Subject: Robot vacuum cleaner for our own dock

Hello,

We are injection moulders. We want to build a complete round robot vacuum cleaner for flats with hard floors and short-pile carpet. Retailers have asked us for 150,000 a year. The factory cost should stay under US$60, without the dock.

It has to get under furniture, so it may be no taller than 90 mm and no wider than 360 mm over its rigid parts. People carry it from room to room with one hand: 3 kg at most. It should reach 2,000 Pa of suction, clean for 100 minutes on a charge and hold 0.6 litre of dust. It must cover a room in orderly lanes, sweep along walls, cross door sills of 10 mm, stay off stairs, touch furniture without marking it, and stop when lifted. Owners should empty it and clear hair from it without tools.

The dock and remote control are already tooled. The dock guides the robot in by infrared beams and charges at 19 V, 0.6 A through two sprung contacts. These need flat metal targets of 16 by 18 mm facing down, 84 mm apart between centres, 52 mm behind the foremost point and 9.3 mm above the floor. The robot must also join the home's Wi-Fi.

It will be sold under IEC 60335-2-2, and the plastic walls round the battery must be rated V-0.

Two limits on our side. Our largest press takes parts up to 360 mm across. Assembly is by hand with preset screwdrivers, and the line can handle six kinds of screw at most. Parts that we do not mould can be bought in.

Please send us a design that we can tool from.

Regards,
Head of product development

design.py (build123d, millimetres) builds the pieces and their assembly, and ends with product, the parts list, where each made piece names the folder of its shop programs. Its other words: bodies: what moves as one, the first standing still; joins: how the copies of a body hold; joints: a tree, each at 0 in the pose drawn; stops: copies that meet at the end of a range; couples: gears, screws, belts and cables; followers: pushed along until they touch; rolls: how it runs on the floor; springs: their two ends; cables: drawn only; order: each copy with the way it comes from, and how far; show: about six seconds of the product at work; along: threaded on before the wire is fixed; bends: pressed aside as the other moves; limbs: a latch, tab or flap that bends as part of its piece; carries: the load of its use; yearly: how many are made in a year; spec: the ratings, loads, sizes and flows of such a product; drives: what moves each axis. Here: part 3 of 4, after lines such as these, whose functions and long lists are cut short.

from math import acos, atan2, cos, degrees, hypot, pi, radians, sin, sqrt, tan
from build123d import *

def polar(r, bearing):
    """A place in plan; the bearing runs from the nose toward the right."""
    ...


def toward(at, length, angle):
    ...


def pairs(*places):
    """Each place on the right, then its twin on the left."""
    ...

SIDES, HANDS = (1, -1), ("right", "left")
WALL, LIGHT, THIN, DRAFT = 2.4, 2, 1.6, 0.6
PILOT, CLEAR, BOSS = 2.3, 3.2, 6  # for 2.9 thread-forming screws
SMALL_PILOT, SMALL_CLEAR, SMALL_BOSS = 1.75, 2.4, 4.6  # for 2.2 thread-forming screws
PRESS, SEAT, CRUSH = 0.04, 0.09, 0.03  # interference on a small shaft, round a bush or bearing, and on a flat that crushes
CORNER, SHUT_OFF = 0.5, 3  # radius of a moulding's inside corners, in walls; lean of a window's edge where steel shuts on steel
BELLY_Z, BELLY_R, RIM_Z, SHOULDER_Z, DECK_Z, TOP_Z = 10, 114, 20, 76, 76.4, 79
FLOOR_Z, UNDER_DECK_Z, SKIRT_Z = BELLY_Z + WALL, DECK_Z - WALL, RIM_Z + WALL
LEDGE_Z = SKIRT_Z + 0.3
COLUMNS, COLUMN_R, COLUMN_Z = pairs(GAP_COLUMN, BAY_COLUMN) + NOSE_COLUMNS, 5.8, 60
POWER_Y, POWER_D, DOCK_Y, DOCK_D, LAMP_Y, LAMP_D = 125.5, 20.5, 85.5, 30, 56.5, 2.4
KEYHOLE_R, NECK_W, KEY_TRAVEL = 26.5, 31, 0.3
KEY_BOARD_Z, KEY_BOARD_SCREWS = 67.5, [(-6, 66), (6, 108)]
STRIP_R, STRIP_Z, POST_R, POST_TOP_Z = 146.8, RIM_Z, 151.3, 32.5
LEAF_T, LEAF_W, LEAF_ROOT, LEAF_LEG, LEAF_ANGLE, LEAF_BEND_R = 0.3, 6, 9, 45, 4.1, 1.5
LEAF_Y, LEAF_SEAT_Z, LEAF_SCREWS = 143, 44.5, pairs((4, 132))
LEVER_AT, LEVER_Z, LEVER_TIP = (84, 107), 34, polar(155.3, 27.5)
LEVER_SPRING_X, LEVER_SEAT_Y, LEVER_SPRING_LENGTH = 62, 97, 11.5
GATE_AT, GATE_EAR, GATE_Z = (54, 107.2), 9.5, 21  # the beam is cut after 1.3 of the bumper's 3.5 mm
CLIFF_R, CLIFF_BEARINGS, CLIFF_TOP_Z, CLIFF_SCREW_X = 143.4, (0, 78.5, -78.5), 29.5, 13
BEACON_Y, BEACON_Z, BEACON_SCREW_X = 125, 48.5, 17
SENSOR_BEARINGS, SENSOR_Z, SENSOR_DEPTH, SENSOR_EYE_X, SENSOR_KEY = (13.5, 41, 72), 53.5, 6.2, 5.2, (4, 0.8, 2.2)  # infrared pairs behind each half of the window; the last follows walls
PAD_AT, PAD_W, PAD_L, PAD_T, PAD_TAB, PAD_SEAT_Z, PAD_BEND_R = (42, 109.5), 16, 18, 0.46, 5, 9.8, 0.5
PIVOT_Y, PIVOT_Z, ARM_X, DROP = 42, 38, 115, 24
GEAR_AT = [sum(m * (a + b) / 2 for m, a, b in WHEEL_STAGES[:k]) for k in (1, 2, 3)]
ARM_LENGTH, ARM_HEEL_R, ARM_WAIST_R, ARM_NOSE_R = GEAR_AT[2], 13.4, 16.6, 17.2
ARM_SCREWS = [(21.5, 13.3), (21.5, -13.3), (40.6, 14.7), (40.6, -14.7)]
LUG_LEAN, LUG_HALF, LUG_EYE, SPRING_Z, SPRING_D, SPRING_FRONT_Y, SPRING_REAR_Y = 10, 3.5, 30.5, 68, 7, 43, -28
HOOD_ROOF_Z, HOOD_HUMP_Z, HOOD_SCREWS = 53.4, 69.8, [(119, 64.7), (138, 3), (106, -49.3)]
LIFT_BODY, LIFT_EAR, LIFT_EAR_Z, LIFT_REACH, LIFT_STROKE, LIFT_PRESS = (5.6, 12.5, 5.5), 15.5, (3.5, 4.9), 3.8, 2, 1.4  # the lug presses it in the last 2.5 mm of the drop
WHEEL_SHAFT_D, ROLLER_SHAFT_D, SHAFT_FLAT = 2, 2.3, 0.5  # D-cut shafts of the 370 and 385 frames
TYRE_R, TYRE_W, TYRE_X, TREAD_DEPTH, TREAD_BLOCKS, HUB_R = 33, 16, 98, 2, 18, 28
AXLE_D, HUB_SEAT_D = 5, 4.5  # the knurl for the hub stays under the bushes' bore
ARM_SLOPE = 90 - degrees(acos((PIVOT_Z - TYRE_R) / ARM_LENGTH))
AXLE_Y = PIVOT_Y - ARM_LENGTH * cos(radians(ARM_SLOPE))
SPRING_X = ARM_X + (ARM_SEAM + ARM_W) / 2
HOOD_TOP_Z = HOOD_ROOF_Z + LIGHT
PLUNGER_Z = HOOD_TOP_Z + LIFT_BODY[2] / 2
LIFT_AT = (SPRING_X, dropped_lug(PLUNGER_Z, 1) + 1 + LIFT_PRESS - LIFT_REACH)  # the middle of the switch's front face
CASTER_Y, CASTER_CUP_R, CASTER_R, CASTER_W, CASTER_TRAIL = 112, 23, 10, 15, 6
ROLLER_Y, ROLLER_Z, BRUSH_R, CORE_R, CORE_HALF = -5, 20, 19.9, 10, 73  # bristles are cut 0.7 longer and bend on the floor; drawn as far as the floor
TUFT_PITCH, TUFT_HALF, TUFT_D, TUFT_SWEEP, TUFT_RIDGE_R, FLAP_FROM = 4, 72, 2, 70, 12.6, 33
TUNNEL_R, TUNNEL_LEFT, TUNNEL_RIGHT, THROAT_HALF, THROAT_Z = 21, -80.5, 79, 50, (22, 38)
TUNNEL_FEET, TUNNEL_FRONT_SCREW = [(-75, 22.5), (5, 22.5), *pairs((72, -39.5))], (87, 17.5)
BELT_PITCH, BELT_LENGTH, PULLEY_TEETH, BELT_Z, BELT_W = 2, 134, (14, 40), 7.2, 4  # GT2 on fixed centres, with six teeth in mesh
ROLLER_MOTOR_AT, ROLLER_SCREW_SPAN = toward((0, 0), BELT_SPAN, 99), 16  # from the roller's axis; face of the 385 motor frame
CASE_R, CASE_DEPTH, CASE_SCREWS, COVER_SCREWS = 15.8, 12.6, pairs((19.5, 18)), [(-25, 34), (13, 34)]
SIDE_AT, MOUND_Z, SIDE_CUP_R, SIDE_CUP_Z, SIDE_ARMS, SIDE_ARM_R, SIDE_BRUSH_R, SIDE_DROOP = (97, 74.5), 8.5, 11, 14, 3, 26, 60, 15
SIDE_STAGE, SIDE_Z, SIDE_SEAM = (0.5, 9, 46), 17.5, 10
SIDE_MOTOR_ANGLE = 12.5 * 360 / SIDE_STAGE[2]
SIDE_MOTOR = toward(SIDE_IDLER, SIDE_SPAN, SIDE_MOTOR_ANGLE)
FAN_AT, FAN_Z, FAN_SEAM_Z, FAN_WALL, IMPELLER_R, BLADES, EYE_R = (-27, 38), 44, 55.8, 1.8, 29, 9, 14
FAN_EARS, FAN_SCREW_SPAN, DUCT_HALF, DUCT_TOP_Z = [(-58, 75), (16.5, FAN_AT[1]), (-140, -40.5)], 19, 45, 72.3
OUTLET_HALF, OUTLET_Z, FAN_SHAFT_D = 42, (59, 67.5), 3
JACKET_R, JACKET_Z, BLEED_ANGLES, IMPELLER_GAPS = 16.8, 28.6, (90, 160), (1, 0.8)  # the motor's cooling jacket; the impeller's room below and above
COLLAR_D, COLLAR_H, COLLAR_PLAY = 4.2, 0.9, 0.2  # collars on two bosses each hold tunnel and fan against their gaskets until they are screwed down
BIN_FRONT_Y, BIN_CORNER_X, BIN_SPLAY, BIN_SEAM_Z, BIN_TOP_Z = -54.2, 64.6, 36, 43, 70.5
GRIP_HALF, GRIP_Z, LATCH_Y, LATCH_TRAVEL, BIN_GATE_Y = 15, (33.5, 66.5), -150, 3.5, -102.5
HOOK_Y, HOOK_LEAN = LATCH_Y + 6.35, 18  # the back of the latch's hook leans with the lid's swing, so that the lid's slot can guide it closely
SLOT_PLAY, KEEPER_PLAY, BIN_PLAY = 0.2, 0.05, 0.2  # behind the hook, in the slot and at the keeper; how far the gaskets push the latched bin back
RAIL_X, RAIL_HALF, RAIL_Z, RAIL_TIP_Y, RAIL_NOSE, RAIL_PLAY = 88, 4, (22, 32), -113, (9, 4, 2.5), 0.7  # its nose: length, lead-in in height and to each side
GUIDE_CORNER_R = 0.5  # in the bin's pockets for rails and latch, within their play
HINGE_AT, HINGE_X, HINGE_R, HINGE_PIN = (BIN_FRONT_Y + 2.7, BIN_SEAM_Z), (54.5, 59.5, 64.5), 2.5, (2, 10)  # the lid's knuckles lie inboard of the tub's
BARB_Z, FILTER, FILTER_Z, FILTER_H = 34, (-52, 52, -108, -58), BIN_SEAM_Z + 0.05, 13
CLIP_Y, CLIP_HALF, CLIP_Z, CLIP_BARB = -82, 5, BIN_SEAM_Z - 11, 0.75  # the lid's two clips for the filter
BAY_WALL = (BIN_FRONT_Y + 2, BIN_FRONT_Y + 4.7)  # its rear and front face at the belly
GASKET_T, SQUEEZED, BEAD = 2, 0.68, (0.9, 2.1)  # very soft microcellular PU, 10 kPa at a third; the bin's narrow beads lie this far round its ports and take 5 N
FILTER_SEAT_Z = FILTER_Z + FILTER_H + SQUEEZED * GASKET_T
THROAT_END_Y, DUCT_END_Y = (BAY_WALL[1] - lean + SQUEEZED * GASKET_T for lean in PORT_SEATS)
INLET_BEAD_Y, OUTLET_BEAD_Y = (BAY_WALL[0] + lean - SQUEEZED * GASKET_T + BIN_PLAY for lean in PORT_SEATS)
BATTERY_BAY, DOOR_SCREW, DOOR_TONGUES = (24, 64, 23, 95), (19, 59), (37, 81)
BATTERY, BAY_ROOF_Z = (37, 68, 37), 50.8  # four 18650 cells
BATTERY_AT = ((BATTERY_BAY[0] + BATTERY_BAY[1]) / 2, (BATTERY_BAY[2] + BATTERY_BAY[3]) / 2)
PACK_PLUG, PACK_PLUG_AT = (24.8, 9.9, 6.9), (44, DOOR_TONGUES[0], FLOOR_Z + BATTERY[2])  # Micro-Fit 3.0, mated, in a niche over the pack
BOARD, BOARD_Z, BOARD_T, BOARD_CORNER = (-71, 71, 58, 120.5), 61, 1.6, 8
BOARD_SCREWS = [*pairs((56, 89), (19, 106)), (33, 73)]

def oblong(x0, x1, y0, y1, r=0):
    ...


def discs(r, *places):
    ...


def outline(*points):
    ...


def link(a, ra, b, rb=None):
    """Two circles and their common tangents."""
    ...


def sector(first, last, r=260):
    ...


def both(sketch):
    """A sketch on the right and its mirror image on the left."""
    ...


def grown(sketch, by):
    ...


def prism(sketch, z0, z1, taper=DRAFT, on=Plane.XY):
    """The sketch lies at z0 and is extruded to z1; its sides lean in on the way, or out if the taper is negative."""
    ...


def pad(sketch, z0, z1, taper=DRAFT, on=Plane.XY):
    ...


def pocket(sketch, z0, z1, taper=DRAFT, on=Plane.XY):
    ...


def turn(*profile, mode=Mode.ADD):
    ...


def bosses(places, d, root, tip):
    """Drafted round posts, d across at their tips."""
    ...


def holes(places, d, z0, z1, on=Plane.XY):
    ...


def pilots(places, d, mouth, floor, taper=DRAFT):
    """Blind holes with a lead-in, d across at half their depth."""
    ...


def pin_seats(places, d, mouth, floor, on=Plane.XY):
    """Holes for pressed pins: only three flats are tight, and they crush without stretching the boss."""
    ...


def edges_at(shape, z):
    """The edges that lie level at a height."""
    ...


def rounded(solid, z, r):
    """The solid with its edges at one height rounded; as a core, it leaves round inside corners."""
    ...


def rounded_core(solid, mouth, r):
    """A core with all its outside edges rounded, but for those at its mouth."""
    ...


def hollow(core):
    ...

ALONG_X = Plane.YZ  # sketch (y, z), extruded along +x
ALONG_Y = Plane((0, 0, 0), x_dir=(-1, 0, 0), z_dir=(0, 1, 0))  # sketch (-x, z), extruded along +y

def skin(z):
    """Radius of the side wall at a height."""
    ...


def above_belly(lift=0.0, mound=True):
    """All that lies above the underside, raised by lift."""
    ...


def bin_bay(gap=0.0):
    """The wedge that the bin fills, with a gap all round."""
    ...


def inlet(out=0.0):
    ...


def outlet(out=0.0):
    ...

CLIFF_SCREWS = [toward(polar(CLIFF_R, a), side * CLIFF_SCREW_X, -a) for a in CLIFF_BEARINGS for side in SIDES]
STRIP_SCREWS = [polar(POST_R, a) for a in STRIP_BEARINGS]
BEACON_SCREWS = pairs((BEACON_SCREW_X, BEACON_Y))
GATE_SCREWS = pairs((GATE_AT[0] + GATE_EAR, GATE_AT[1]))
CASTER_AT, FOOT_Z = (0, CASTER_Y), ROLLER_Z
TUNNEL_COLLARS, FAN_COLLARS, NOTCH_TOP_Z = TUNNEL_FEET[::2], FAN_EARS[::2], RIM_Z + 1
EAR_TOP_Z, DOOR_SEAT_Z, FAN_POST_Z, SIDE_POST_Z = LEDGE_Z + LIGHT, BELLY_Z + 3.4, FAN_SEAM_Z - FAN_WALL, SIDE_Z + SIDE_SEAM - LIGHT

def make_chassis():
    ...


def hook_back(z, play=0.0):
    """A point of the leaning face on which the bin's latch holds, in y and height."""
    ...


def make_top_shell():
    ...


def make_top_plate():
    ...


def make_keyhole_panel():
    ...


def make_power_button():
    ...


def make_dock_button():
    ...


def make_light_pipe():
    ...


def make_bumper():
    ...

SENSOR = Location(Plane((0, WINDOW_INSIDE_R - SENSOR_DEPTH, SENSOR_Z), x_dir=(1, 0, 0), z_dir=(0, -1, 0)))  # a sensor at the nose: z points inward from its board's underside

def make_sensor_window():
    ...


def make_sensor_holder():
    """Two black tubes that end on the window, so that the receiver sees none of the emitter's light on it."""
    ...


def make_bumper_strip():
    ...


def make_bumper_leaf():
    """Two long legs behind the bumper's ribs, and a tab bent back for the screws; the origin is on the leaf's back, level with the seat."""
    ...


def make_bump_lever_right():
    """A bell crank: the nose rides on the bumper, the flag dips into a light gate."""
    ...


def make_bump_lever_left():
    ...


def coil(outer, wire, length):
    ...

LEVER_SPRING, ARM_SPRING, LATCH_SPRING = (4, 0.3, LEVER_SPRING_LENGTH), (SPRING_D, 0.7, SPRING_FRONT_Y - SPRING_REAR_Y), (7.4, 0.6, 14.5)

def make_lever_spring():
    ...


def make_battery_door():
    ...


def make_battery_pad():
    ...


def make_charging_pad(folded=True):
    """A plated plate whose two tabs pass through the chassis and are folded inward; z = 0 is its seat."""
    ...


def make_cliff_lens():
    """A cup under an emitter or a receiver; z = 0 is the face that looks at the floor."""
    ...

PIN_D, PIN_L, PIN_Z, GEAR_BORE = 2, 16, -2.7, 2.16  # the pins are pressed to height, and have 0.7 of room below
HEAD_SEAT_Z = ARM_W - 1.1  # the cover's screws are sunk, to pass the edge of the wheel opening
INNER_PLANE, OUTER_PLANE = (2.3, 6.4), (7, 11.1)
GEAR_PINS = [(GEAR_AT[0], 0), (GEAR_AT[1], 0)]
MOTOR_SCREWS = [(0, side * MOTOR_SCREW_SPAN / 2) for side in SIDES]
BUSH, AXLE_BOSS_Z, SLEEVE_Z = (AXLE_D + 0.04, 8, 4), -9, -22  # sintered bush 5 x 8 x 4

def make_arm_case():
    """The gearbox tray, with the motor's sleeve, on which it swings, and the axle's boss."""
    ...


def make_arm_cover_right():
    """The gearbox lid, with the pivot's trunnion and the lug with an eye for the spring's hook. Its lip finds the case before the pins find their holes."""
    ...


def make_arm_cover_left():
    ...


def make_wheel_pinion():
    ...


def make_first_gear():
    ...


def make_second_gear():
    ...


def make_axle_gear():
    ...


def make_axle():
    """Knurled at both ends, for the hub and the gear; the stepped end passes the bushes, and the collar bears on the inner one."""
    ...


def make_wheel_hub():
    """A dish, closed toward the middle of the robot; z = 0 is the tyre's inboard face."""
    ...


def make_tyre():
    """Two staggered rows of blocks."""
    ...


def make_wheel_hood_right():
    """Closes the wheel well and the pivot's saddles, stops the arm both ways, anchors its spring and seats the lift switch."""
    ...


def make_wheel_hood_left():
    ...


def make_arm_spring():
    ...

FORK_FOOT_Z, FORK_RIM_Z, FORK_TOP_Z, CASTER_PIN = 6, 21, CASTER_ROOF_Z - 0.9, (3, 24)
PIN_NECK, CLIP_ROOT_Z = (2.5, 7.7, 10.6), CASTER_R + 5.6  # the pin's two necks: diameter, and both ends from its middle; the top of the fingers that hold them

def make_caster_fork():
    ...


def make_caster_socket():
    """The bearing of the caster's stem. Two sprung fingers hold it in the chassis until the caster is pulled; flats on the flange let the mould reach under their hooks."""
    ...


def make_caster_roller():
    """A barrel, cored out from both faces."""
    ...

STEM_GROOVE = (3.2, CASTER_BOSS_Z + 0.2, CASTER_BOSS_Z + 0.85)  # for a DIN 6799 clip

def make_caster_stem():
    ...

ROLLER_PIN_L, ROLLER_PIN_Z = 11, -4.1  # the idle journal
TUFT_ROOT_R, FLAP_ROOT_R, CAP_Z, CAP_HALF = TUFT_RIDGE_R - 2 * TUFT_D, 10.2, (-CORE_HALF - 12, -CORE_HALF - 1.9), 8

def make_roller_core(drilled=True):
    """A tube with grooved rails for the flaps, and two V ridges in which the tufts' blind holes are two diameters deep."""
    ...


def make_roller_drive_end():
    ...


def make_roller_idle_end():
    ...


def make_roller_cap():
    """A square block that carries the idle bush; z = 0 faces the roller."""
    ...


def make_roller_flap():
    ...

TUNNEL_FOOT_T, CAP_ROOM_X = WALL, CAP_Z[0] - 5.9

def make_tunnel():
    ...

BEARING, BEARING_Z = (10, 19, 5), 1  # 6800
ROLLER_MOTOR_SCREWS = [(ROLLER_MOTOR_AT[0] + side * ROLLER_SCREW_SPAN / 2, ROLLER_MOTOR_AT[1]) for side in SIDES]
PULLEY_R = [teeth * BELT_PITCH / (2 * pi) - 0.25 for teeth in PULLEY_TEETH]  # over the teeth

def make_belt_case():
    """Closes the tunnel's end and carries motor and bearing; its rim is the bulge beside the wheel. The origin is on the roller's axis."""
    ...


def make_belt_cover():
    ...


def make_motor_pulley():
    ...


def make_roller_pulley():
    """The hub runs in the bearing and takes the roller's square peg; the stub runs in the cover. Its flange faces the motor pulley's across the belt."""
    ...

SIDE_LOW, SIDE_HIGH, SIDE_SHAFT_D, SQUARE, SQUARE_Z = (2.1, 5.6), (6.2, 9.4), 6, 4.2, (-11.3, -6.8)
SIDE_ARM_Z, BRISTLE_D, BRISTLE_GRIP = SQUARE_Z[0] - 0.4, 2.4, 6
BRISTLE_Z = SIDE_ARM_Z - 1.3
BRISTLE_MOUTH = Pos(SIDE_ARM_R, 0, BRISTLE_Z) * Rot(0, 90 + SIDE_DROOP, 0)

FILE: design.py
def make_side_brush(drilled=True):
    """A hub with three drooping arms, each of which holds a bundle of bristles."""
    foot, rim = SIDE_ARM_Z - 2.2, SIDE_CUP_R - 1
    with BuildPart() as p:
        turn((0, foot), (rim - 2.5, foot), (rim, SIDE_ARM_Z), (rim - 0.15, -5), (rim - 1.6, -5), (rim - 1.9, foot + LIGHT + 0.3), (0, foot + LIGHT + 0.3))
        bosses([(0, 0)], 9.6, foot + 1, SQUARE_Z[1] - 0.2)
        with PolarLocations(0, SIDE_ARMS):
            arm = outline((rim - 1.4, -3), (SIDE_ARM_R, -2.2), (SIDE_ARM_R, 2.2), (rim - 1.4, 3))
            knee, top = SIDE_ARM_R - BRISTLE_GRIP, SIDE_ARM_Z + 2.2
            droop = outline((0, foot), (knee + 2, foot), (SIDE_ARM_R, BRISTLE_Z - 2), (SIDE_ARM_R, BRISTLE_Z + 2), (knee + 0.5, top), (0, top))
            add((prism(arm, SIDE_ARM_Z, top, 5) + prism(arm, SIDE_ARM_Z, BRISTLE_Z - 2, 5)) & prism(droop, -5, 5, 0, Plane.XZ))
            if drilled:
                with Locations(BRISTLE_MOUTH):
                    turn((0, 1), (BRISTLE_D / 2, 1), (BRISTLE_D / 2, -BRISTLE_GRIP), (0, -BRISTLE_GRIP - 0.3 * BRISTLE_D), mode=Mode.SUBTRACT)
        pocket(oblong(-SQUARE / 2 - 0.05, SQUARE / 2 + 0.05, -SQUARE / 2 - 0.05, SQUARE / 2 + 0.05), SQUARE_Z[1], SQUARE_Z[0])
        # two sprung fingers beside the square, with hooks that the mould reaches through windows in the floor
        face, shoulder = SQUARE / 2 + 0.05, SQUARE_Z[1]
        pocket(both(oblong(face - 0.5, 5.5, -2.4, 2.4) - oblong(0, face + 1, -1.5, 1.5)), shoulder, SQUARE_Z[0])
        hook = outline((face + 0.5, shoulder - 0.4), (face, shoulder - 0.4), (face - 0.3, shoulder - 0.9), (face - 0.3, shoulder - 1.1), (face, shoulder - 1.65), (face + 0.5, shoulder - 1.65))
        pad(both(hook), -1.3, 1.3, 0, ALONG_Y)
        pocket(both(oblong(1, face - 0.05, -1.3, 1.3)), foot, SQUARE_Z[0] + 0.3)
    return p.part


# ---------------------------------------------------------------- fan and ducts
FAN_WELL_Z, FAN_FLOOR_Z, FAN_LID_Z = FAN_Z - 3, FAN_Z + FAN_WALL, FAN_SEAM_Z + FAN_WALL
FAN_MOTOR_SCREWS = [toward(FAN_AT, side * FAN_SCREW_SPAN / 2, 0) for side in SIDES]
EXHAUST_END_X = -139


def volute(out=0.0):
    """The air's way: a spiral of three arcs round the impeller, then a channel past the wheel to the left grille."""
    spiral = lambda a: toward(FAN_AT, IMPELLER_R + 2 + 13 * (a + 150) / 330, a)
    with BuildSketch() as s:
        with BuildLine():
            for a in (-150, -40, 70):
                ThreePointArc(spiral(a), spiral(a + 55), spiral(a + 110))
            Polyline(spiral(180), (-72.5, 20), (-90.8, -2), (-90.8, -45), (-93, -47.2), (-165, -47.2), (-165, -68.8), (-96, -68.8), (-68.6, -48.6), (-68.6, -4), (-57.5, 17), spiral(-150))
        make_face()
        if out:
            offset(amount=out, kind=Kind.INTERSECTION)
    return s.sketch & oblong(EXHAUST_END_X - (0 if out else 5), 100, -100, 100)


def bleed_plan(out=0.0):
    """A gallery over the motor, and two grooves that feed it from the spiral."""
    return discs(JACKET_R + out, FAN_AT) + [link(FAN_AT, 5.5 + out, toward(FAN_AT, IMPELLER_R + 2, a)) for a in BLEED_ANGLES]


def duct_plan(inset=0.0):
    """A flat triangle from the bin's outlet to the fan's eye."""
    nose = EYE_R + 4.5 - inset
    return (discs(nose, FAN_AT) + outline((-DUCT_HALF + inset, DUCT_END_Y - 5), (DUCT_HALF - inset, DUCT_END_Y - 5), (DUCT_HALF - inset, DUCT_END_Y + 4 - inset / 3), toward(FAN_AT, nose - 0.01, 33), toward(FAN_AT, nose - 0.01, 180))) & oblong(-100, 100, DUCT_END_Y - (5 if inset else 0), 100)


def air_way(plan, mouth, floor, taper=DRAFT):
    """A channel's core: drafted, and rounded in the last millimetre before its floor."""
    way = 1 if floor > mouth else -1
    with BuildPart() as p:
        pad(plan, mouth, floor - way, taper)
        extrude(p.faces().sort_by(Axis((0, 0, 0), (0, 0, way)))[-1], amount=1)
        fillet(edges_at(p, floor), CORNER * FAN_WALL)
    return p.part


def fan_ears():
    return link(FAN_EARS[0], 3.4, toward(FAN_AT, 38, 130)) + link(FAN_EARS[1], 3.4, toward(FAN_AT, 34, 0)) + (link(FAN_EARS[2], 3.4, (EXHAUST_END_X + 4, -49)) - oblong(-200, EXHAUST_END_X, -100, -45))


def make_fan_scroll():
    """Some 0.7 litre a second of the clean exhaust goes down through four slots and along the motor, which then runs about 45 K warm."""
    with BuildPart() as p:
        pad(volute(FAN_WALL), FAN_SEAM_Z, FAN_Z, 1)
        pad(fan_ears(), FAN_SEAM_Z, FAN_POST_Z, 0)
        pad(bleed_plan(FAN_WALL), FAN_WELL_Z, FAN_Z, -DRAFT)
        pad(discs(JACKET_R + FAN_WALL, FAN_AT) - discs(JACKET_R, FAN_AT), FAN_WELL_Z, JACKET_Z)
        hollow(air_way(volute(), FAN_SEAM_Z, FAN_FLOOR_Z, 1))
        pocket(bleed_plan(), FAN_WELL_Z + FAN_WALL, FAN_FLOOR_Z, -DRAFT)
        with Locations(FAN_AT):
            with PolarLocations(0, 4):
                pocket((discs(JACKET_R) - discs(JACKET_R - THIN)) & sector(12, 78), FAN_WELL_Z, FAN_WELL_Z + FAN_WALL, 0)
        holes([FAN_AT], 8.1, FAN_WELL_Z - 1, FAN_FLOOR_Z)
        holes(FAN_MOTOR_SCREWS, 2.7, FAN_WELL_Z - 1, FAN_FLOOR_Z)
        holes(FAN_EARS, CLEAR, FAN_Z, FAN_LID_Z)
        holes(FAN_COLLARS, COLLAR_D + COLLAR_PLAY, FAN_Z, FAN_LID_Z)
    return p.part


def make_fan_lid():
    with BuildPart() as p:
        pad(volute(FAN_WALL) + fan_ears() + duct_plan(), FAN_SEAM_Z, FAN_LID_Z, 0)
        pad((duct_plan(FAN_WALL + 0.15) - duct_plan(FAN_WALL + 1.15)) & oblong(-100, 100, -40, 20), FAN_LID_Z, FAN_LID_Z + 1, 0)
        with Locations(FAN_AT):
            turn((0, FAN_SEAM_Z), (EYE_R, FAN_SEAM_Z), (EYE_R + 0.2, FAN_LID_Z - 0.9), (EYE_R + 1.1, FAN_LID_Z), (0, FAN_LID_Z), mode=Mode.SUBTRACT)
        holes(FAN_EARS, CLEAR, FAN_Z, TOP_Z)
    return p.part


def make_inlet_duct():
    with BuildPart() as p:
        pad(duct_plan(), FAN_LID_Z, DUCT_TOP_Z)
        hollow(air_way(duct_plan(FAN_WALL), FAN_LID_Z, DUCT_TOP_Z - FAN_WALL))
    return p.part


IMPELLER_Z, IMPELLER_T, BLADE_SEAT, IMPELLER_BORE = FAN_FLOOR_Z + IMPELLER_GAPS[0], 1.3, 0.3, 5.8
SHROUD_Z = FAN_SEAM_Z - IMPELLER_GAPS[1] - IMPELLER_T - IMPELLER_Z


def blade(half):
    with BuildSketch() as s:
        with BuildLine():
            ThreePointArc(toward((0, 0), EYE_R - 3, 0), toward((0, 0), 19, -32), toward((0, 0), IMPELLER_R - 1.4, -58))
            offset(amount=half)
        make_face()
    return s.sketch


def make_impeller():
    """Backward-curved blades on a back plate; z = 0 is the plate's underside. The shaft bottoms in the hub, which sets the gaps."""
    with BuildPart() as p:
        turn((0, 0), (IMPELLER_R, 0), (IMPELLER_R, IMPELLER_T), (6, IMPELLER_T), (3.3, 2.4), (3.2, IMPELLER_BORE + 0.4), (2.2, IMPELLER_BORE + IMPELLER_T), (0, IMPELLER_BORE + IMPELLER_T))
        with PolarLocations(0, BLADES):
            pad(blade(0.65), 1, SHROUD_Z + BLADE_SEAT)
        fillet([edge for edge in edges_at(p, IMPELLER_T) if not edge.is_closed], CORNER * IMPELLER_T)
        pilots([(0, 0)], FAN_SHAFT_D, 0, IMPELLER_BORE, 0)
    return p.part


def make_impeller_shroud():
    """Welded onto the blades, which its grooves centre; the closed wheel does not dish at speed."""
    with BuildPart() as p:
        pad(discs(IMPELLER_R) - discs(EYE_R), SHROUD_Z, SHROUD_Z + IMPELLER_T, 0)
        with PolarLocations(0, BLADES):
            pocket(blade(0.65), SHROUD_Z, SHROUD_Z + BLADE_SEAT, 0)
    return p.part


def make_inlet_gasket():
    """One lies on each face of the bin bay's wall. Drawn in x and height."""
    with BuildPart() as p:
        pad(oblong(-THROAT_HALF - 3.5, THROAT_HALF + 3.5, THROAT_Z[0] - 4, THROAT_Z[1] + 4, 3) - inlet(), 0, GASKET_T, 0)
    return p.part


def make_outlet_gasket():
    with BuildPart() as p:
        pad(oblong(-OUTLET_HALF - 5, OUTLET_HALF + 5, OUTLET_Z[0] - 5, OUTLET_Z[1] + 5, 3) - outlet(), 0, GASKET_T, 0)
    return p.part


# ---------------------------------------------------------------- bin
LATCH_ROOM = oblong(-GRIP_HALF - 0.3, GRIP_HALF + 0.3, -170, LATCH_Y + 11.7)
CATCH_Y, CATCH_HALF = LATCH_Y + 11.7 + LIGHT, 5  # the lid's rear snap, on the front of the latch's housing
FILTER_GASKET = (0.4, 3.4)  # its edges, inside the filter's collar
LATCH_FOOT_Z, LATCH_SEAT_Z, BIN_SCOOP_Z = GRIP_Z[0] + LATCH_TRAVEL + 0.05, 28, RIM_Z - 0.8


def bin_plan(inset=0.0):
    return bin_bay(-inset) & discs(skin(BIN_SEAM_Z) - inset)


def bin_lip(outer, inner, short=0.3):
    """The stepped seam between tub and lid, along the flanks and the rear."""
    return (bin_plan(outer) - bin_plan(inner)) & both(oblong(GRIP_HALF + 4 + short, 170, -170, BIN_FRONT_Y - 8 - short))


def tub_inlet():
    return oblong(-THROAT_HALF, THROAT_HALF, THROAT_Z[0], THROAT_Z[1] - 1, 2)


def rail_pockets(start=BIN_FRONT_Y):
    """They open forward, and their floor is the tub's own."""
    grow = (start - RAIL_TIP_Y - RAIL_NOSE[0]) * tan(radians(DRAFT))
    half = RAIL_HALF + RAIL_PLAY + grow - 0.2
    section = both(oblong(RAIL_X - half, RAIL_X + half, 0, RAIL_Z[1] + 0.05 + grow))
    with BuildPart() as p:
        add(prism(section, start, RAIL_TIP_Y - 2, DRAFT, ALONG_Y) & above_belly(WALL, mound=False))
        fillet([edge for edge in p.edges() if abs(edge.tangent_at().Y) > 0.9], GUIDE_CORNER_R)
    return p.part


def knuckles(first, last, way):
    """Adds a knuckle on each side, with a web up or down the front wall."""
    y, z = HINGE_AT
    web = outline((BIN_FRONT_Y - 1, z + way * 0.2), (y, z + way * 0.2), toward(HINGE_AT, HINGE_R - 0.02, way * 50), (BIN_FRONT_Y - 1, z + way * 5.4))
    for side in SIDES:
        pad(discs(HINGE_R, HINGE_AT) + web, side * first, side * last, 0, ALONG_X)


def catch_notch():
    return oblong(-CATCH_HALF - 0.3, CATCH_HALF + 0.3, BARB_Z - 2.6, BARB_Z + 0.65)


def finger_scoop(inset=0.0):
    return prism(oblong(-33.5 - inset, 33.5 + inset, -159.5 - inset, -105, 6 + inset), BELLY_Z - 1, 26, 15) & prism(outline((-124, 12 + inset), (-150, BIN_SCOOP_Z + 2.6 + inset), (-170, BIN_SCOOP_Z + 2.6 + inset), (-170, 0), (-100, 0)), -50, 50, 0, ALONG_X)


def tub_body(inset=0.0, scoop=True):
    """The tub before it is hollowed, with the scoop for the fingers under its rim."""
    with BuildPart() as p:
        pad(bin_plan(inset), BIN_SEAM_Z, BELLY_Z - 1, 0.55)
        add(above_belly(inset, mound=False), mode=Mode.INTERSECT)
        if scoop:
            hollow(finger_scoop(inset))
    return p.part


def make_bin_tub():
    half = RAIL_HALF + RAIL_PLAY + LIGHT
    rail_housings = prism(both(oblong(RAIL_X - half, RAIL_X + half, RAIL_TIP_Y - 2 - LIGHT, 0)), RAIL_Z[1] + WALL, BELLY_Z, -DRAFT)
    latch_housing = prism(grown(LATCH_ROOM, LIGHT), BIN_SEAM_Z + 1, BELLY_Z, -DRAFT)
    with BuildPart() as dust_room:
        add(rounded_core(tub_body(WALL, scoop=False) - rail_housings - latch_housing, BIN_SEAM_Z, CORNER * WALL))
        hollow(finger_scoop(WALL))
        fillet([edge for edge in dust_room.edges(Select.NEW).sort_by(SortBy.LENGTH) if edge.length > 5], CORNER * LIGHT)
    with BuildPart() as p:
        add(tub_body())
        hollow(dust_room.part)
        hollow(rounded_core(prism(LATCH_ROOM, BIN_SEAM_Z + 1, BELLY_Z) & tub_body(WALL), BIN_SEAM_Z, GUIDE_CORNER_R))
        pocket(oblong(-GRIP_HALF - 0.3, GRIP_HALF + 0.3, -170, LATCH_Y), BIN_SEAM_Z + 1, GRIP_Z[0])
        pocket(bin_lip(WALL / 2, WALL + 1, 0), BIN_SEAM_Z, BIN_SEAM_Z - 2.7, 0)
        # the well for the latch's screw, which is also the seat of its spring
        pad(discs(5.8, (0, LATCH_Y)), LATCH_SEAT_Z, BIN_SCOOP_Z + 3.4, -DRAFT)
        pocket(discs(4.3, (0, LATCH_Y)), BELLY_Z, LATCH_SEAT_Z - LIGHT)
        holes([(0, LATCH_Y)], 5, BELLY_Z, BIN_SEAM_Z)
        # pockets for the rails
        add(rail_pockets(), mode=Mode.SUBTRACT)
        # the hinge, a blind notch and a ramp for the lid's snap, and the bead round the inlet
        knuckles(HINGE_X[1] + 0.15, HINGE_X[2], -1)
        for side in SIDES:
            pin_seats([HINGE_AT], HINGE_PIN[0], side * HINGE_X[2], side * HINGE_X[1], ALONG_X)
        pocket(catch_notch(), CATCH_Y - 0.7, CATCH_Y + 1, 0, ALONG_Y)
        pocket(outline((CATCH_Y + 0.15, BARB_Z + 1), (CATCH_Y + 0.15, BIN_SEAM_Z), (CATCH_Y - 0.8, BIN_SEAM_Z)), -CATCH_HALF - 0.3, CATCH_HALF + 0.3, 0, ALONG_X)
        pad(inlet(BEAD[1]) - inlet(BEAD[0]), BIN_FRONT_Y - 1, INLET_BEAD_Y, 0, ALONG_Y)
        # three grip grooves at each corner, and the mark of the gate
        for k, length in enumerate((19, 16.5, 13)):
            end = toward(toward((BIN_CORNER_X, BIN_FRONT_Y), 70.5 - 0.6 * k, -BIN_SPLAY), 3.8 + 4.7 * k, -BIN_SPLAY - 90)
            add(prism(both(link(end, 1.2, toward(end, length, 180 - BIN_SPLAY))), BELLY_Z, 30, 0) - above_belly(1, mound=False), mode=Mode.SUBTRACT)
        pocket(discs(2.4, (0, BIN_GATE_Y)) - discs(1.4, (0, BIN_GATE_Y)), BELLY_Z - 1, BELLY_Z + 0.4, 0)
        pocket(tub_inlet(), BIN_FRONT_Y - 3.2, BIN_FRONT_Y + 1, 0, ALONG_Y)
    return p.part


def latch_slot():
    """Its rear lip keeps the latch upright under the keeper, and flares downward to find the hook as the lid shuts."""
    lip, front, foot = HOOK_Y - SLOT_PLAY, LATCH_Y + 11.3, BIN_TOP_Z - WALL - 1
    return prism(outline((lip - 2, foot), (front, foot), (front, BIN_TOP_Z), (lip, BIN_TOP_Z)), -7.3, 7.3, 0, ALONG_X)

def make_bin_lid():
    x0, x1, y0, _ = FILTER
    roof = BIN_TOP_Z - WALL
    with BuildPart() as p:
        pad(bin_plan(), BIN_SEAM_Z, BIN_TOP_Z, 1)
        dust_room = bin_plan(WALL) - grown(LATCH_ROOM, LIGHT) - oblong(x0 - LIGHT, x1 + LIGHT, y0 - LIGHT, 0, 3)
        hollow(rounded_core(prism(dust_room, BIN_SEAM_Z, roof), BIN_SEAM_Z, CORNER * WALL))
        hollow(rounded(prism(filter_plan(1.8), FILTER_SEAT_Z, roof), roof, CORNER * WALL))
        pocket(filter_plan(0), BIN_SEAM_Z, FILTER_SEAT_Z)
        pocket(LATCH_ROOM & bin_plan(WALL), BIN_SEAM_Z, roof)
        pocket(oblong(-GRIP_HALF - 0.3, GRIP_HALF + 0.3, -170, LATCH_Y), BIN_SEAM_Z, GRIP_Z[1])
        add(latch_slot(), mode=Mode.SUBTRACT)
        # a lip that enters the tub, the hinge in front, a snap behind that a finger in the grip pulls open, and the outlet with its bead
        pad(bin_lip(WALL / 2 + 0.1, WALL), BIN_SEAM_Z, BIN_SEAM_Z - 2.5, 0)
        knuckles(HINGE_X[0], HINGE_X[1] - 0.15, 1)
        holes([HINGE_AT], HINGE_PIN[0] + 0.2, -HINGE_X[2], HINGE_X[2], ALONG_X)
        catch = [(-0.3, roof + 0.3), (-0.3, BIN_SEAM_Z), (0.15, BIN_SEAM_Z), (0.25, BARB_Z + 0.75), (-0.5, BARB_Z), (-0.5, BARB_Z - 0.5), (0.45, BARB_Z - 2.4), (1.3, BARB_Z - 2.4), (1.7, roof + 0.3)]
        pad(outline(*((CATCH_Y + y, z) for y, z in catch)), -CATCH_HALF, CATCH_HALF, 0, ALONG_X)
        pad(outlet(BEAD[1]) - outlet(BEAD[0]), BIN_FRONT_Y - 1, OUTLET_BEAD_Y, 0, ALONG_Y)
        pocket(outlet(), BIN_FRONT_Y - 5.6, BIN_FRONT_Y + 1, 0, ALONG_Y)
        # a clip under each side of the collar holds the filter; its tail is pushed outward to free it
        pad(both(oblong(x1 + 1, x1 + 2.3, CLIP_Y - CLIP_HALF, CLIP_Y + CLIP_HALF)), BIN_SEAM_Z, roof, -DRAFT)
        inner = CLIP_BARB + 0.15
        clip = [(inner, BIN_SEAM_Z + 0.5), (inner, CLIP_Z), (0.05, CLIP_Z), (0.05, CLIP_Z - 0.6), (1, CLIP_Z - 2.6), (1.05, CLIP_Z - 5), (2.15, CLIP_Z - 5), (2.3, BIN_SEAM_Z + 0.5)]
        pad(both(outline(*((x1 + x, z) for x, z in clip))), CLIP_Y - CLIP_HALF, CLIP_Y + CLIP_HALF, 0.52, ALONG_Y)
    return p.part


def make_bin_latch():
    """The finger presses the ledge down; the hook on the back plate then clears the keeper under the deck. Two ribs give it a lead-in of 42 degrees, and bear on the front of the lid's slot."""
    ledge, back, front = BIN_SEAM_Z + 1.5, LATCH_Y + 6.1, LATCH_Y + 11.4
    tip, top = hook_back(UNDER_DECK_Z - 0.4)
    face = oblong(-GRIP_HALF + 0.1, GRIP_HALF - 0.1, -170, front) & discs(skin(BIN_SEAM_Z) - 0.4)
    with BuildPart() as p:
        pad(face, ledge, LATCH_FOOT_Z)
        hollow(rounded_core(prism(grown(face, -1.8), LATCH_FOOT_Z, ledge - LIGHT), LATCH_FOOT_Z, CORNER * LIGHT))
        pad(oblong(-GRIP_HALF + 0.1, GRIP_HALF - 0.1, back, back + 2.7), ledge, BIN_TOP_Z - WALL - 0.2, 0.52)
        fillet([edge for edge in edges_at(p, ledge).filter_by(Axis.X) if edge.is_interior], CORNER * LIGHT)
        pad(outline((back + 0.2, BIN_TOP_Z - 3), (back + 2.45, BIN_TOP_Z - 3), (back + 2.4, BIN_TOP_Z + 0.1), (tip + 0.5, top), (tip, top), hook_back(BIN_TOP_Z)), -7, 7, 0, ALONG_X)
        ramp = outline((back, ledge), (front, ledge), (front, BIN_TOP_Z - 0.05), (tip + 0.5, top), (back, top))
        add(prism(both(oblong(4.8, 6.8, tip, front)), ledge, UNDER_DECK_Z, 0.52) & prism(ramp, -8, 8, 0, ALONG_X))
        pad(discs(2.45, (0, LATCH_Y)), ledge - LIGHT, LATCH_SEAT_Z - LIGHT, 0.52)
        pilots([(0, LATCH_Y)], SMALL_PILOT, LATCH_SEAT_Z - LIGHT, ledge - LIGHT - 1)
    return p.part


def make_latch_spring():
    return coil(*LATCH_SPRING)


def filter_box(inset):
    x0, x1, y0, _ = FILTER
    return x0 + inset, x1 - inset, y0 + inset, BIN_FRONT_Y - WALL - inset


def filter_radius(inset):
    return max(1.5 - inset, 0.5)


def filter_plan(inset):
    return oblong(*filter_box(inset), filter_radius(inset))


def make_filter_gasket():
    """Seals the frame's rim against the shoulder in the lid."""
    with BuildPart() as p:
        pad(filter_plan(FILTER_GASKET[0]) - filter_plan(FILTER_GASKET[1]), 0, GASKET_T, 0)
    return p.part


def make_filter_frame():
    """A tray with a grid for its floor. It fits the lid's collar, whose clips catch its two legs; a tab pulls it out."""
    with BuildPart() as p:
        pad(filter_plan(0.12), FILTER_Z, FILTER_Z + FILTER_H)
        legs = both(oblong(FILTER[1] - THIN, FILTER[1] + CLIP_BARB + 0.05, CLIP_Y - 3, CLIP_Y + 3))
        pad(legs & filter_plan(0.12), FILTER_Z, FILTER_Z - 0.4, 0)
        pad(legs, FILTER_Z - 0.4, CLIP_Z)
        pad(oblong(-10, 10, FILTER[2] + 0.3, FILTER[2] + 1.8, 0.5), FILTER_Z, FILTER_Z - 9)
        pocket(filter_plan(LIGHT), FILTER_Z + FILTER_H, FILTER_Z + THIN)
        with Locations((0, (FILTER[2] + FILTER[3] + 1.4) / 2)):
            with GridLocations(16.4, 23.4, 6, 2):
                pocket(oblong(-7.4, 7.4, -10.8, 10.8, 1), FILTER_Z - 1, FILTER_Z + 2, 0)
    return p.part


def make_pre_filter():
    with BuildPart() as p:
        pad(filter_plan(LIGHT + 0.2), 0, 3, 0)
    return p.part


def make_inlet_flap():
    """Hangs behind the inlet, and keeps the dust in when the fan stops."""
    with BuildPart() as p:
        pad(oblong(-THROAT_HALF - 2, THROAT_HALF + 2, THROAT_Z[0] - 2, BIN_SEAM_Z - 0.6, 1.5), 0, 0.5, 0)
    return p.part


# ---------------------------------------------------------------- boards
def board_corners():
    x0, x1, y0, y1 = BOARD
    return [(x0, y0), (x1, y0), (x1, y1 - BOARD_CORNER), (x1 - BOARD_CORNER, y1), (x0 + BOARD_CORNER, y1), (x0, y1 - BOARD_CORNER)]


KEY_BOARD, BEACON_BOARD, CLIFF_BOARD, SENSOR_BOARD, SMALL_BOARD_T = (-12, 12, 50, 133), (-21, 21, 114, 138.5), (-16, 16, -4, 4), (-16, 16, -5.5, 5.5), 1


def key_board_corners():
    """The rear end is narrower, to clear the fan's socket on the main board."""
    x0, x1, y0, y1 = KEY_BOARD
    return [(x0, y0), (x1 - 4, y0), (x1 - 4, y0 + 20), (x1, y0 + 24), (x1, y1), (x0, y1)]


def circuit_board(plan, screws, thickness):
    with BuildPart() as p:
        pad(plan, 0, thickness, 0)
        holes(screws, SMALL_CLEAR, -1, 3)
    return p.part


def make_main_board():
    return circuit_board(outline(*board_corners()), BOARD_SCREWS, BOARD_T)


def make_key_board():
    return circuit_board(outline(*key_board_corners()), KEY_BOARD_SCREWS, BOARD_T)


def make_beacon_board():
    return circuit_board(oblong(*BEACON_BOARD), BEACON_SCREWS, BOARD_T)


def make_cliff_board():
    return circuit_board(oblong(*CLIFF_BOARD), pairs((CLIFF_SCREW_X, 0)), SMALL_BOARD_T)


def make_sensor_board():
    return circuit_board(oblong(*SENSOR_BOARD), [(0, 0)], SMALL_BOARD_T)


# ---------------------------------------------------------------- bought parts
def pan_screw(d, length, head, height, point):
    with BuildPart() as p:
        tip = d / 10 if point > 1 else d / 2 - point
        turn((0, height), (head / 3.3, height), (head / 2, height / 2), (head / 2, 0), (d / 2, 0), (d / 2, point - length), (tip, -length), (0, -length))
        pocket(oblong(-head / 4, head / 4, -head / 16, head / 16) + oblong(-head / 16, head / 16, -head / 4, head / 4), height, height / 2, 0)
    return p.part


def ring(bore, outside, height):
    with BuildPart() as p:
        pad(discs(outside / 2) - discs(bore / 2), 0, height, 0)
    return p.part


def dowel(d, length):
    with BuildPart() as p:
        turn((0, 0), (0.4 * d, 0), (d / 2, d / 10), (d / 2, length - d / 10), (0.4 * d, length), (0, length))
    return p.part


def make_caster_pin():
    """Necked where the fork's fingers hold it, so that it can't wander sideways."""
    d, start, end = PIN_NECK
    middle = CASTER_PIN[1] / 2
    with BuildPart() as p:
        add(dowel(*CASTER_PIN))
        for side in SIDES:
            pocket(discs(CASTER_PIN[0]) - discs(d / 2), middle + side * start, middle + side * end, 0)
    return p.part


def make_e_clip():
    with BuildPart() as p:
        pad(discs(3.5) - discs(1.6) - outline((0, 1.35), (4, 1.35), (4, -1.35), (0, -1.35)), 0, 0.6, 0)
    return p.part


def motor_can(d, length, boss, shaft, screws, thread):
    """Adds a motor's frame: its face is z = 0, the shaft leaves toward +z."""
    turn((0, boss[1]), (boss[0] / 2, boss[1]), (boss[0] / 2, 0), (d / 2 - 0.8, 0), (d / 2, -0.8), (d / 2, -length), (4, -length), (4, -length - 1), (0, -length - 1))
    holes(screws, thread, -4, 0)
    holes([(0, 0)], shaft + 0.06, -length - 5, 5)


def motor_shaft(d, tail, tip):
    turn((0, tail), (d / 2, tail), (d / 2, tip - 0.25), (d / 2 - 0.25, tip), (0, tip))


def cut_flat(d, z):
    pocket(oblong(d / 2 - SHAFT_FLAT, d, -d, d), z, 20, 0)


def solder_lugs(length, span):
    pad(both(oblong(span / 2 - 0.2, span / 2 + 0.2, -1.2, 1.2)), -length, -length - 3.5, 0)


def across(span):
    return pairs((span / 2, 0))


def make_wheel_motor():
    """A 370 frame with a Hall encoder board and its socket."""
    with BuildPart() as p:
        motor_can(24.4, 30.8, (6.4, 1.5), WHEEL_SHAFT_D, MOTOR_SCREWS, 2.5)
        pad(discs(11.5) - discs(2), -31.8, -33.4, 0)
        pad(oblong(-7, 7, -13, -7.5) - oblong(-6, 6, -14, -10.5), -33.4, -38, 0)
        pad(discs(1.5, (0, 8.5), (7, 5)), -33.4, -36.5, 0)
    return p.part


def make_wheel_rotor():
    with BuildPart() as p:
        motor_shaft(WHEEL_SHAFT_D, -37.5, OUTER_PLANE[1] + 0.3)
        cut_flat(WHEEL_SHAFT_D, OUTER_PLANE[0] - 0.3)
        pad(discs(6), -37.5, -34.5, 0)
    return p.part


def make_roller_motor():
    with BuildPart() as p:
        motor_can(27.7, 38, (10, 2), ROLLER_SHAFT_D, across(ROLLER_SCREW_SPAN), 2.5)
        solder_lugs(38, 20)
    return p.part


def make_side_motor():
    with BuildPart() as p:
        motor_can(24.4, 18.5, (6.4, 1.5), 2, MOTOR_SCREWS, 2)
        solder_lugs(18.5, 17)
    return p.part


def make_fan_motor():
    """A brushless motor with its driver in the base, and a socket at the side."""
    with BuildPart() as p:
        motor_can(30, 19, (8, 1.7), FAN_SHAFT_D, across(FAN_SCREW_SPAN), 2.5)
        pad(oblong(12, 19, -5, 5) - oblong(16.5, 20, -4, 4), -18, -13, 0)
    return p.part


def make_roller_rotor():
    with BuildPart() as p:
        motor_shaft(ROLLER_SHAFT_D, -39, CASE_DEPTH - 0.6)
        cut_flat(ROLLER_SHAFT_D, BELT_Z - 3.4)
    return p.part


def knurled_rotor(d, tail, knurl, tip, rise):
    """A shaft whose end is knurled up by rise; the knurl is drawn as a plain band"""
    with BuildPart() as p:
        motor_shaft(d, tail, tip)
        motor_shaft(d + rise, knurl, tip)
    return p.part


def make_belt():  # drawn without its teeth
    with BuildPart() as p:
        inside = link((0, 0), PULLEY_R[1], ROLLER_MOTOR_AT, PULLEY_R[0])
        pad(grown(inside, 0.7) - inside, BELT_Z, BELT_Z + BELT_W, 0)
    return p.part


def bristles(d, grip, length, spread):
    with BuildPart() as p:
        turn((0, 0), (d / 2, 0), (d / 2, grip), (spread / 2, length), (0, length))
    return p.part


def make_bristle_bundle():
    """Straight, it would end 4.6 below the floor; it is drawn as it lies on it, bent up and spread."""
    length, d = SIDE_BRUSH_R - SIDE_ARM_R, BRISTLE_D + 2 * PRESS
    with BuildPart() as p:
        with BuildSketch(BRISTLE_MOUTH):
            Circle(d / 2)
        for share, height, half_width in ((0.25, 2.5, 1.4), (0.6, 1.25, 2), (1, 1.1, 2.8)):
            with BuildSketch(ALONG_X.offset(SIDE_ARM_R + share * length)):
                with Locations((0, height - SIDE_Z)):
                    Ellipse(half_width, 1.2 - 0.15 * share)
        loft()
        pad(discs(d / 2), 0, -BRISTLE_GRIP, 0, Plane(BRISTLE_MOUTH))
    return p.part


def make_battery():
    """Four 18650 cells in a sleeve."""
    with BuildPart() as p:
        pad(oblong(-BATTERY[0] / 2, BATTERY[0] / 2, 0, BATTERY[2], 8), -BATTERY[1] / 2, BATTERY[1] / 2, 0, ALONG_Y)
    return p.part


def make_battery_plug():
    with BuildPart() as p:
        pad(oblong(-PACK_PLUG[0] / 2, PACK_PLUG[0] / 2, -PACK_PLUG[1] / 2, PACK_PLUG[1] / 2, 0.5), 0, PACK_PLUG[2], 0)
    return p.part


def make_hepa_pack():
    x0, x1, y0, y1 = FILTER
    folds, height = 22, 8.4
    with BuildPart() as p:
        pad(filter_plan(LIGHT - 0.03) - filter_plan(LIGHT + 1.2), height, 0)
        crest = [(x0 + 2.6 + (x1 - x0 - 5.2) * k / (2 * folds), height - 1.2 if k % 2 else 0) for k in range(2 * folds + 1)]
        pad(outline(*crest, *[(x, z + 1.2) for x, z in crest[::-1]]), y0 + 2.6, y1 - 1.2, 0, ALONG_Y)
    return p.part


def make_light_gate():
    with BuildPart() as p:
        pad(oblong(-6, 6, -2.5, 2.5), 0, 3, 0)
        pad(both(oblong(1.7, 6, -2.5, 2.5)), 3, 9.5, 0)
        pad(link((5, 0), 2.5, (GATE_EAR, 0)), 0, 1.6, 0)
        holes([(GATE_EAR, 0)], SMALL_CLEAR, 0, 2)
    return p.part


def make_lift_switch():
    """A plunger switch that lies on its side; the origin is under the middle of its front face."""
    width, length, height = LIFT_BODY
    with BuildPart() as p:
        pad(oblong(-width / 2, width / 2, -length, 0), 0, height, 0)
        pad(link((0, 1 - length), 2.6, (0, -LIFT_EAR)), *LIFT_EAR_Z, 0)
        holes([(0, height / 2)], 2.1, -4.2 - LIFT_STROKE, 0, ALONG_Y)
        holes([(0, -LIFT_EAR)], SMALL_CLEAR, 0, height)
    return p.part


def make_lift_plunger():
    with BuildPart() as p:
        pad(discs(1), -4.2, LIFT_REACH - 1, 0, ALONG_Y)
        with Locations((0, LIFT_REACH - 1, 0)):
            Sphere(1, rotation=(-90, 0, 0))
    return p.part


def make_tact_switch():
    with BuildPart() as p:
        pad(oblong(-3, 3, -3, 3), 0, 3.6, 0)
        holes([(0, 0)], 3.5, 1.2, 4)
    return p.part


def make_tact_stem():
    with BuildPart() as p:
        pad(discs(1.71), 1.2 + KEY_TRAVEL, 4.8, 0)
        pad(oblong(-1.2, 1.2, -1.2, 1.2), 4.8, DECK_Z - KEY_BOARD_Z - BOARD_T, 0)
    return p.part


# ---------------------------------------------------------------- places
FLIP = Rot(180, 0, 0)
ARMS = [Location(Plane((side * ARM_X, PIVOT_Y, PIVOT_Z), x_dir=(0, -cos(radians(ARM_SLOPE)), -sin(radians(ARM_SLOPE))), z_dir=(side, 0, 0))) for side in SIDES]
WHEELS = [Location(Plane((side * TYRE_X, AXLE_Y, TYRE_R), x_dir=(0, 0, -1), z_dir=(side, 0, 0))) for side in SIDES]
ROLLER = Pos(0, ROLLER_Y, ROLLER_Z) * Location(ALONG_X)
BELT_CASE, BRUSH = ROLLER * Pos(0, 0, TUNNEL_RIGHT), ROLLER * Rot(0, 0, 90)
SIDE_DRIVE = Pos(*SIDE_AT, SIDE_Z)
SIDE_MOTOR_PLACE = SIDE_DRIVE * Pos(*SIDE_MOTOR, SIDE_SEAM + THIN) * Rot(0, 0, SIDE_MOTOR_ANGLE) * FLIP
CASTER = Pos(*CASTER_AT)
CLIFFS = [Pos(*polar(CLIFF_R, a)) * Rot(0, 0, -a) for a in CLIFF_BEARINGS]
SENSORS = [Rot(0, 0, -side * a) * SENSOR for side in SIDES for a in SENSOR_BEARINGS]
SENSOR_BOARDS = [place * Rot(0, 0, 180 * (place.position.X > 0)) for place in SENSORS]  # +x toward the nose
LEAN = Rot(90 - 0.55, 0, 0)  # lies on a drafted wall
BAY_FACES = [Pos(0, y, BELLY_Z - 1) * lean * Pos(0, 1 - BELLY_Z) for y, lean in zip(BAY_WALL, (LEAN, Rot(0, 0, 180) * LEAN))]
FLAP, FLAP_SWING = Pos(0, BIN_FRONT_Y - WALL, BIN_SEAM_Z) * LEAN * Pos(0, -BIN_SEAM_Z), 60

if __name__ == "__main__":
    screw, short_screw, long_screw = pan_screw(2.9, 9.5, 5.5, 2.4, 2.3), pan_screw(2.2, 6.5, 4.2, 1.8, 1.75), pan_screw(2.2, 9.5, 4.2, 1.8, 1.75)
    m25x5, m2x4 = pan_screw(2.5, 5, 5, 2.1, 0.3), pan_screw(2, 4, 4, 1.6, 0.24)
    bush, washer, gear_pin = ring(*BUSH), ring(2.7, 6, 0.5), dowel(PIN_D, PIN_L)
    arm_case, wheel_motor, wheel_rotor, wheel_pinion = make_arm_case(), make_wheel_motor(), make_wheel_rotor(), make_wheel_pinion()
    first_gear, second_gear, axle_gear, axle, hub, tyre = make_first_gear(), make_second_gear(), make_axle_gear(), make_axle(), make_wheel_hub(), make_tyre()
    arm_spring, lift_switch, lift_plunger, lever_spring, light_gate = make_arm_spring(), make_lift_switch(), make_lift_plunger(), make_lever_spring(), make_light_gate()
    charging_pad, cliff_lens, cliff_board, tact_switch, tact_stem = make_charging_pad(), make_cliff_lens(), make_cliff_board(), make_tact_switch(), make_tact_stem()
    inlet_gasket, outlet_gasket = make_inlet_gasket(), make_outlet_gasket()
    flap, tuft = make_roller_flap(), bristles(TUFT_D + 1.5 * PRESS, TUFT_RIDGE_R - TUFT_ROOT_R, BRUSH_R - TUFT_ROOT_R, 3.8)
    bundle, sensor_holder, sensor_board = make_bristle_bundle(), make_sensor_holder(), make_sensor_board()
    assembly = Compound(children=[
        Location() * make_chassis(),  # Chassis-1
        Location() * make_top_shell(),  # Top shell-1
        Location() * make_top_plate(),  # Top plate-1
        Location() * make_keyhole_panel(),  # Keyhole panel-1
        Pos(0, POWER_Y, DECK_Z) * make_power_button(),  # Power button-1
        Pos(0, DOCK_Y, DECK_Z) * make_dock_button(),  # Dock button-1
        Pos(0, LAMP_Y, DECK_Z) * make_light_pipe(),  # Light pipe-1
        Pos(0, 0, KEY_BOARD_Z) * make_key_board(),  # Key board-1
        *[Pos(0, y, KEY_BOARD_Z + BOARD_T) * tact_switch for y in (POWER_Y, DOCK_Y)],  # Tact switch
        *[Pos(0, y, KEY_BOARD_Z + BOARD_T) * tact_stem for y in (POWER_Y, DOCK_Y)],  # Tact stem
        *[Pos(*at, KEY_BOARD_Z) * FLIP * short_screw for at in KEY_BOARD_SCREWS],  # Key board screw
        *[Pos(*at, COLUMN_Z - WALL) * FLIP * screw for at in COLUMNS],  # Shell screw
        Location() * make_bumper(),  # Bumper-1
        Location() * make_sensor_window(),  # Sensor window-1
        *[place * sensor_holder for place in SENSORS],  # Sensor holder
        *[place * sensor_board for place in SENSOR_BOARDS],  # Sensor board
        *[place * Pos(0, 0, SMALL_BOARD_T) * short_screw for place in SENSORS],  # Sensor screw
        Location() * make_bumper_strip(),  # Bumper strip-1
        *[Pos(*at, STRIP_Z + 1.4) * FLIP * short_screw for at in STRIP_SCREWS],  # Strip screw
        Pos(0, LEAF_Y, LEAF_SEAT_Z) * make_bumper_leaf(),  # Bumper leaf-1
        *[Pos(*at, LEAF_SEAT_Z + LEAF_T) * short_screw for at in LEAF_SCREWS],  # Leaf screw
        Pos(*LEVER_AT, LEVER_Z) * make_bump_lever_right(),  # Right bump lever-1
        Pos(-LEVER_AT[0], LEVER_AT[1], LEVER_Z) * make_bump_lever_left(),  # Left bump lever-1
        *[Pos(*at, LEVER_Z + 2.2) * washer for at in pairs(LEVER_AT)],  # Lever washer
        *[Pos(*at, LEVER_Z + 2.7) * short_screw for at in pairs(LEVER_AT)],  # Lever screw
        *[Pos(side * LEVER_SPRING_X, LEVER_SEAT_Y + 0.04, LEVER_Z) * Rot(-90, 0, 0) * lever_spring for side in SIDES],  # Lever spring
        *[Pos(side * GATE_AT[0], GATE_AT[1], GATE_Z) * Rot(0, 0, 90 - 90 * side) * light_gate for side in SIDES],  # Light gate
        *[Pos(*at, GATE_Z + 1.6) * short_screw for at in GATE_SCREWS],  # Gate screw
        *[Pos(*at, PAD_SEAT_Z) * charging_pad for at in pairs(PAD_AT)],  # Charging pad
        *[place * Pos(0, 0, LEDGE_Z) * Rot(0, 0, a) * cliff_lens for place in CLIFFS for a in (0, 180)],  # Cliff lens
        *[place * Pos(0, 0, CLIFF_TOP_Z) * cliff_board for place in CLIFFS],  # Cliff board
        *[Pos(*at, CLIFF_TOP_Z + SMALL_BOARD_T) * short_screw for at in CLIFF_SCREWS],  # Cliff screw
        Pos(0, 0, BEACON_Z) * make_beacon_board(),  # Beacon board-1
        *[Pos(*at, BEACON_Z + BOARD_T) * short_screw for at in BEACON_SCREWS],  # Beacon screw
        Pos(0, 0, BOARD_Z) * make_main_board(),  # Main board-1
        *[Pos(*at, BOARD_Z + BOARD_T) * short_screw for at in BOARD_SCREWS],  # Board screw
        Pos(*BATTERY_AT, FLOOR_Z) * make_battery(),  # Battery-1
        Pos(*PACK_PLUG_AT) * make_battery_plug(),  # Battery plug-1
        Pos(*BATTERY_AT, BAY_ROOF_Z - 2) * make_battery_pad(),  # Battery pad-1
        Location() * make_battery_door(),  # Battery door-1
        Pos(*DOOR_SCREW, BELLY_Z + 1.9) * FLIP * short_screw,  # Door screw-1
        *[arm * arm_case for arm in ARMS],  # Arm case
        ARMS[0] * make_arm_cover_right(),  # Right arm cover-1
        ARMS[1] * make_arm_cover_left(),  # Left arm cover-1
        *[arm * Pos(*at, HEAD_SEAT_Z) * long_screw for arm in ARMS for at in ARM_SCREWS],  # Arm screw
        *[arm * Rot(0, 0, 90 - 90 * side) * wheel_motor for arm, side in zip(ARMS, SIDES)],  # Wheel motor
        *[arm * wheel_rotor for arm in ARMS],  # Wheel rotor
        *[arm * Pos(*at, THIN) * m25x5 for arm in ARMS for at in MOTOR_SCREWS],  # Wheel motor screw
        *[arm * wheel_pinion for arm in ARMS],  # Wheel pinion
        *[arm * Pos(*at, PIN_Z) * gear_pin for arm in ARMS for at in GEAR_PINS],  # Gear pin
        *[arm * Pos(GEAR_AT[0], 0) * first_gear for arm in ARMS],  # First gear
        *[arm * Pos(GEAR_AT[1], 0) * second_gear for arm in ARMS],  # Second gear
        *[arm * Pos(ARM_LENGTH, 0) * axle_gear for arm in ARMS],  # Axle gear
        *[arm * Pos(ARM_LENGTH, 0) * axle for arm in ARMS],  # Axle
        *[arm * Pos(ARM_LENGTH, 0, z) * bush for arm in ARMS for z in (AXLE_BOSS_Z, THIN - BUSH[2])],  # Axle bush
        *[wheel * hub for wheel in WHEELS],  # Wheel hub
        *[wheel * tyre for wheel in WHEELS],  # Tyre
        Location() * make_wheel_hood_right(),  # Right wheel hood-1
        Location() * make_wheel_hood_left(),  # Left wheel hood-1
        *[Pos(*at, PIVOT_Z + WALL) * screw for at in pairs(*HOOD_SCREWS)],  # Hood screw
        *[Pos(side * SPRING_X, SPRING_REAR_Y, SPRING_Z) * Rot(-90, 0, 0) * arm_spring for side in SIDES],  # Arm spring
        *[Pos(*at, HOOD_TOP_Z) * lift_switch for at in pairs(LIFT_AT)],  # Lift switch
        *[Pos(*at, PLUNGER_Z) * lift_plunger for at in pairs(LIFT_AT)],  # Lift plunger
        *[Pos(x, y - LIFT_EAR, HOOD_TOP_Z + LIFT_EAR_Z[1]) * short_screw for x, y in pairs(LIFT_AT)],  # Switch screw
        CASTER * make_caster_fork(),  # Caster fork-1

        CASTER * Pos(0, -CASTER_TRAIL, CASTER_R) * Rot(0, 90, 0) * make_caster_roller(),  # Caster roller-1
        CASTER * Pos(-CASTER_PIN[1] / 2, -CASTER_TRAIL, CASTER_R) * Rot(0, 90, 0) * make_caster_pin(),  # Caster pin-1
        CASTER * make_caster_stem(),  # Caster stem-1
        CASTER * Pos(0, 0, STEM_GROOVE[1]) * make_e_clip(),  # Caster clip-1
        CASTER * make_caster_socket(),  # Caster socket-1
        Location() * make_tunnel(),  # Tunnel-1
        *[Pos(*at, FOOT_Z + TUNNEL_FOOT_T) * screw for at in TUNNEL_FEET],  # Tunnel screw
        Pos(*TUNNEL_FRONT_SCREW, FLOOR_Z + 1) * FLIP * screw,  # Tunnel front screw-1
        BELT_CASE * make_belt_case(),  # Belt case-1
        BELT_CASE * make_belt_cover(),  # Belt cover-1
        *[BELT_CASE * Pos(*at, LIGHT) * short_screw for at in CASE_SCREWS],  # Case screw
        *[BELT_CASE * Pos(*at) * FLIP * short_screw for at in COVER_SCREWS],  # Cover screw
        BELT_CASE * Pos(*ROLLER_MOTOR_AT) * make_roller_motor(),  # Roller motor-1
        BELT_CASE * Pos(*ROLLER_MOTOR_AT) * make_roller_rotor(),  # Roller rotor-1
        *[BELT_CASE * Pos(*at, LIGHT) * m25x5 for at in ROLLER_MOTOR_SCREWS],  # Roller motor screw
        BELT_CASE * Pos(*ROLLER_MOTOR_AT) * make_motor_pulley(),  # Motor pulley-1
        BELT_CASE * make_roller_pulley(),  # Roller pulley-1
        BELT_CASE * make_belt(),  # Belt-1
        BELT_CASE * Pos(0, 0, BEARING_Z) * ring(13, *BEARING[1:]),  # Bearing outer ring-1
        BELT_CASE * Pos(0, 0, BEARING_Z) * ring(BEARING[0], 12.9, BEARING[2]),  # Bearing inner ring-1
        BRUSH * make_roller_core(),  # Roller core-1
        BRUSH * Pos(0, 0, CORE_HALF) * make_roller_drive_end(),  # Roller drive end-1
        BRUSH * Pos(0, 0, -CORE_HALF) * FLIP * make_roller_idle_end(),  # Roller idle end-1
        BRUSH * Pos(0, 0, -CORE_HALF - ROLLER_PIN_Z) * FLIP * dowel(AXLE_D, ROLLER_PIN_L),  # Roller pin-1
        BRUSH * Pos(0, 0, CAP_Z[1]) * FLIP * make_roller_cap(),  # Roller cap-1
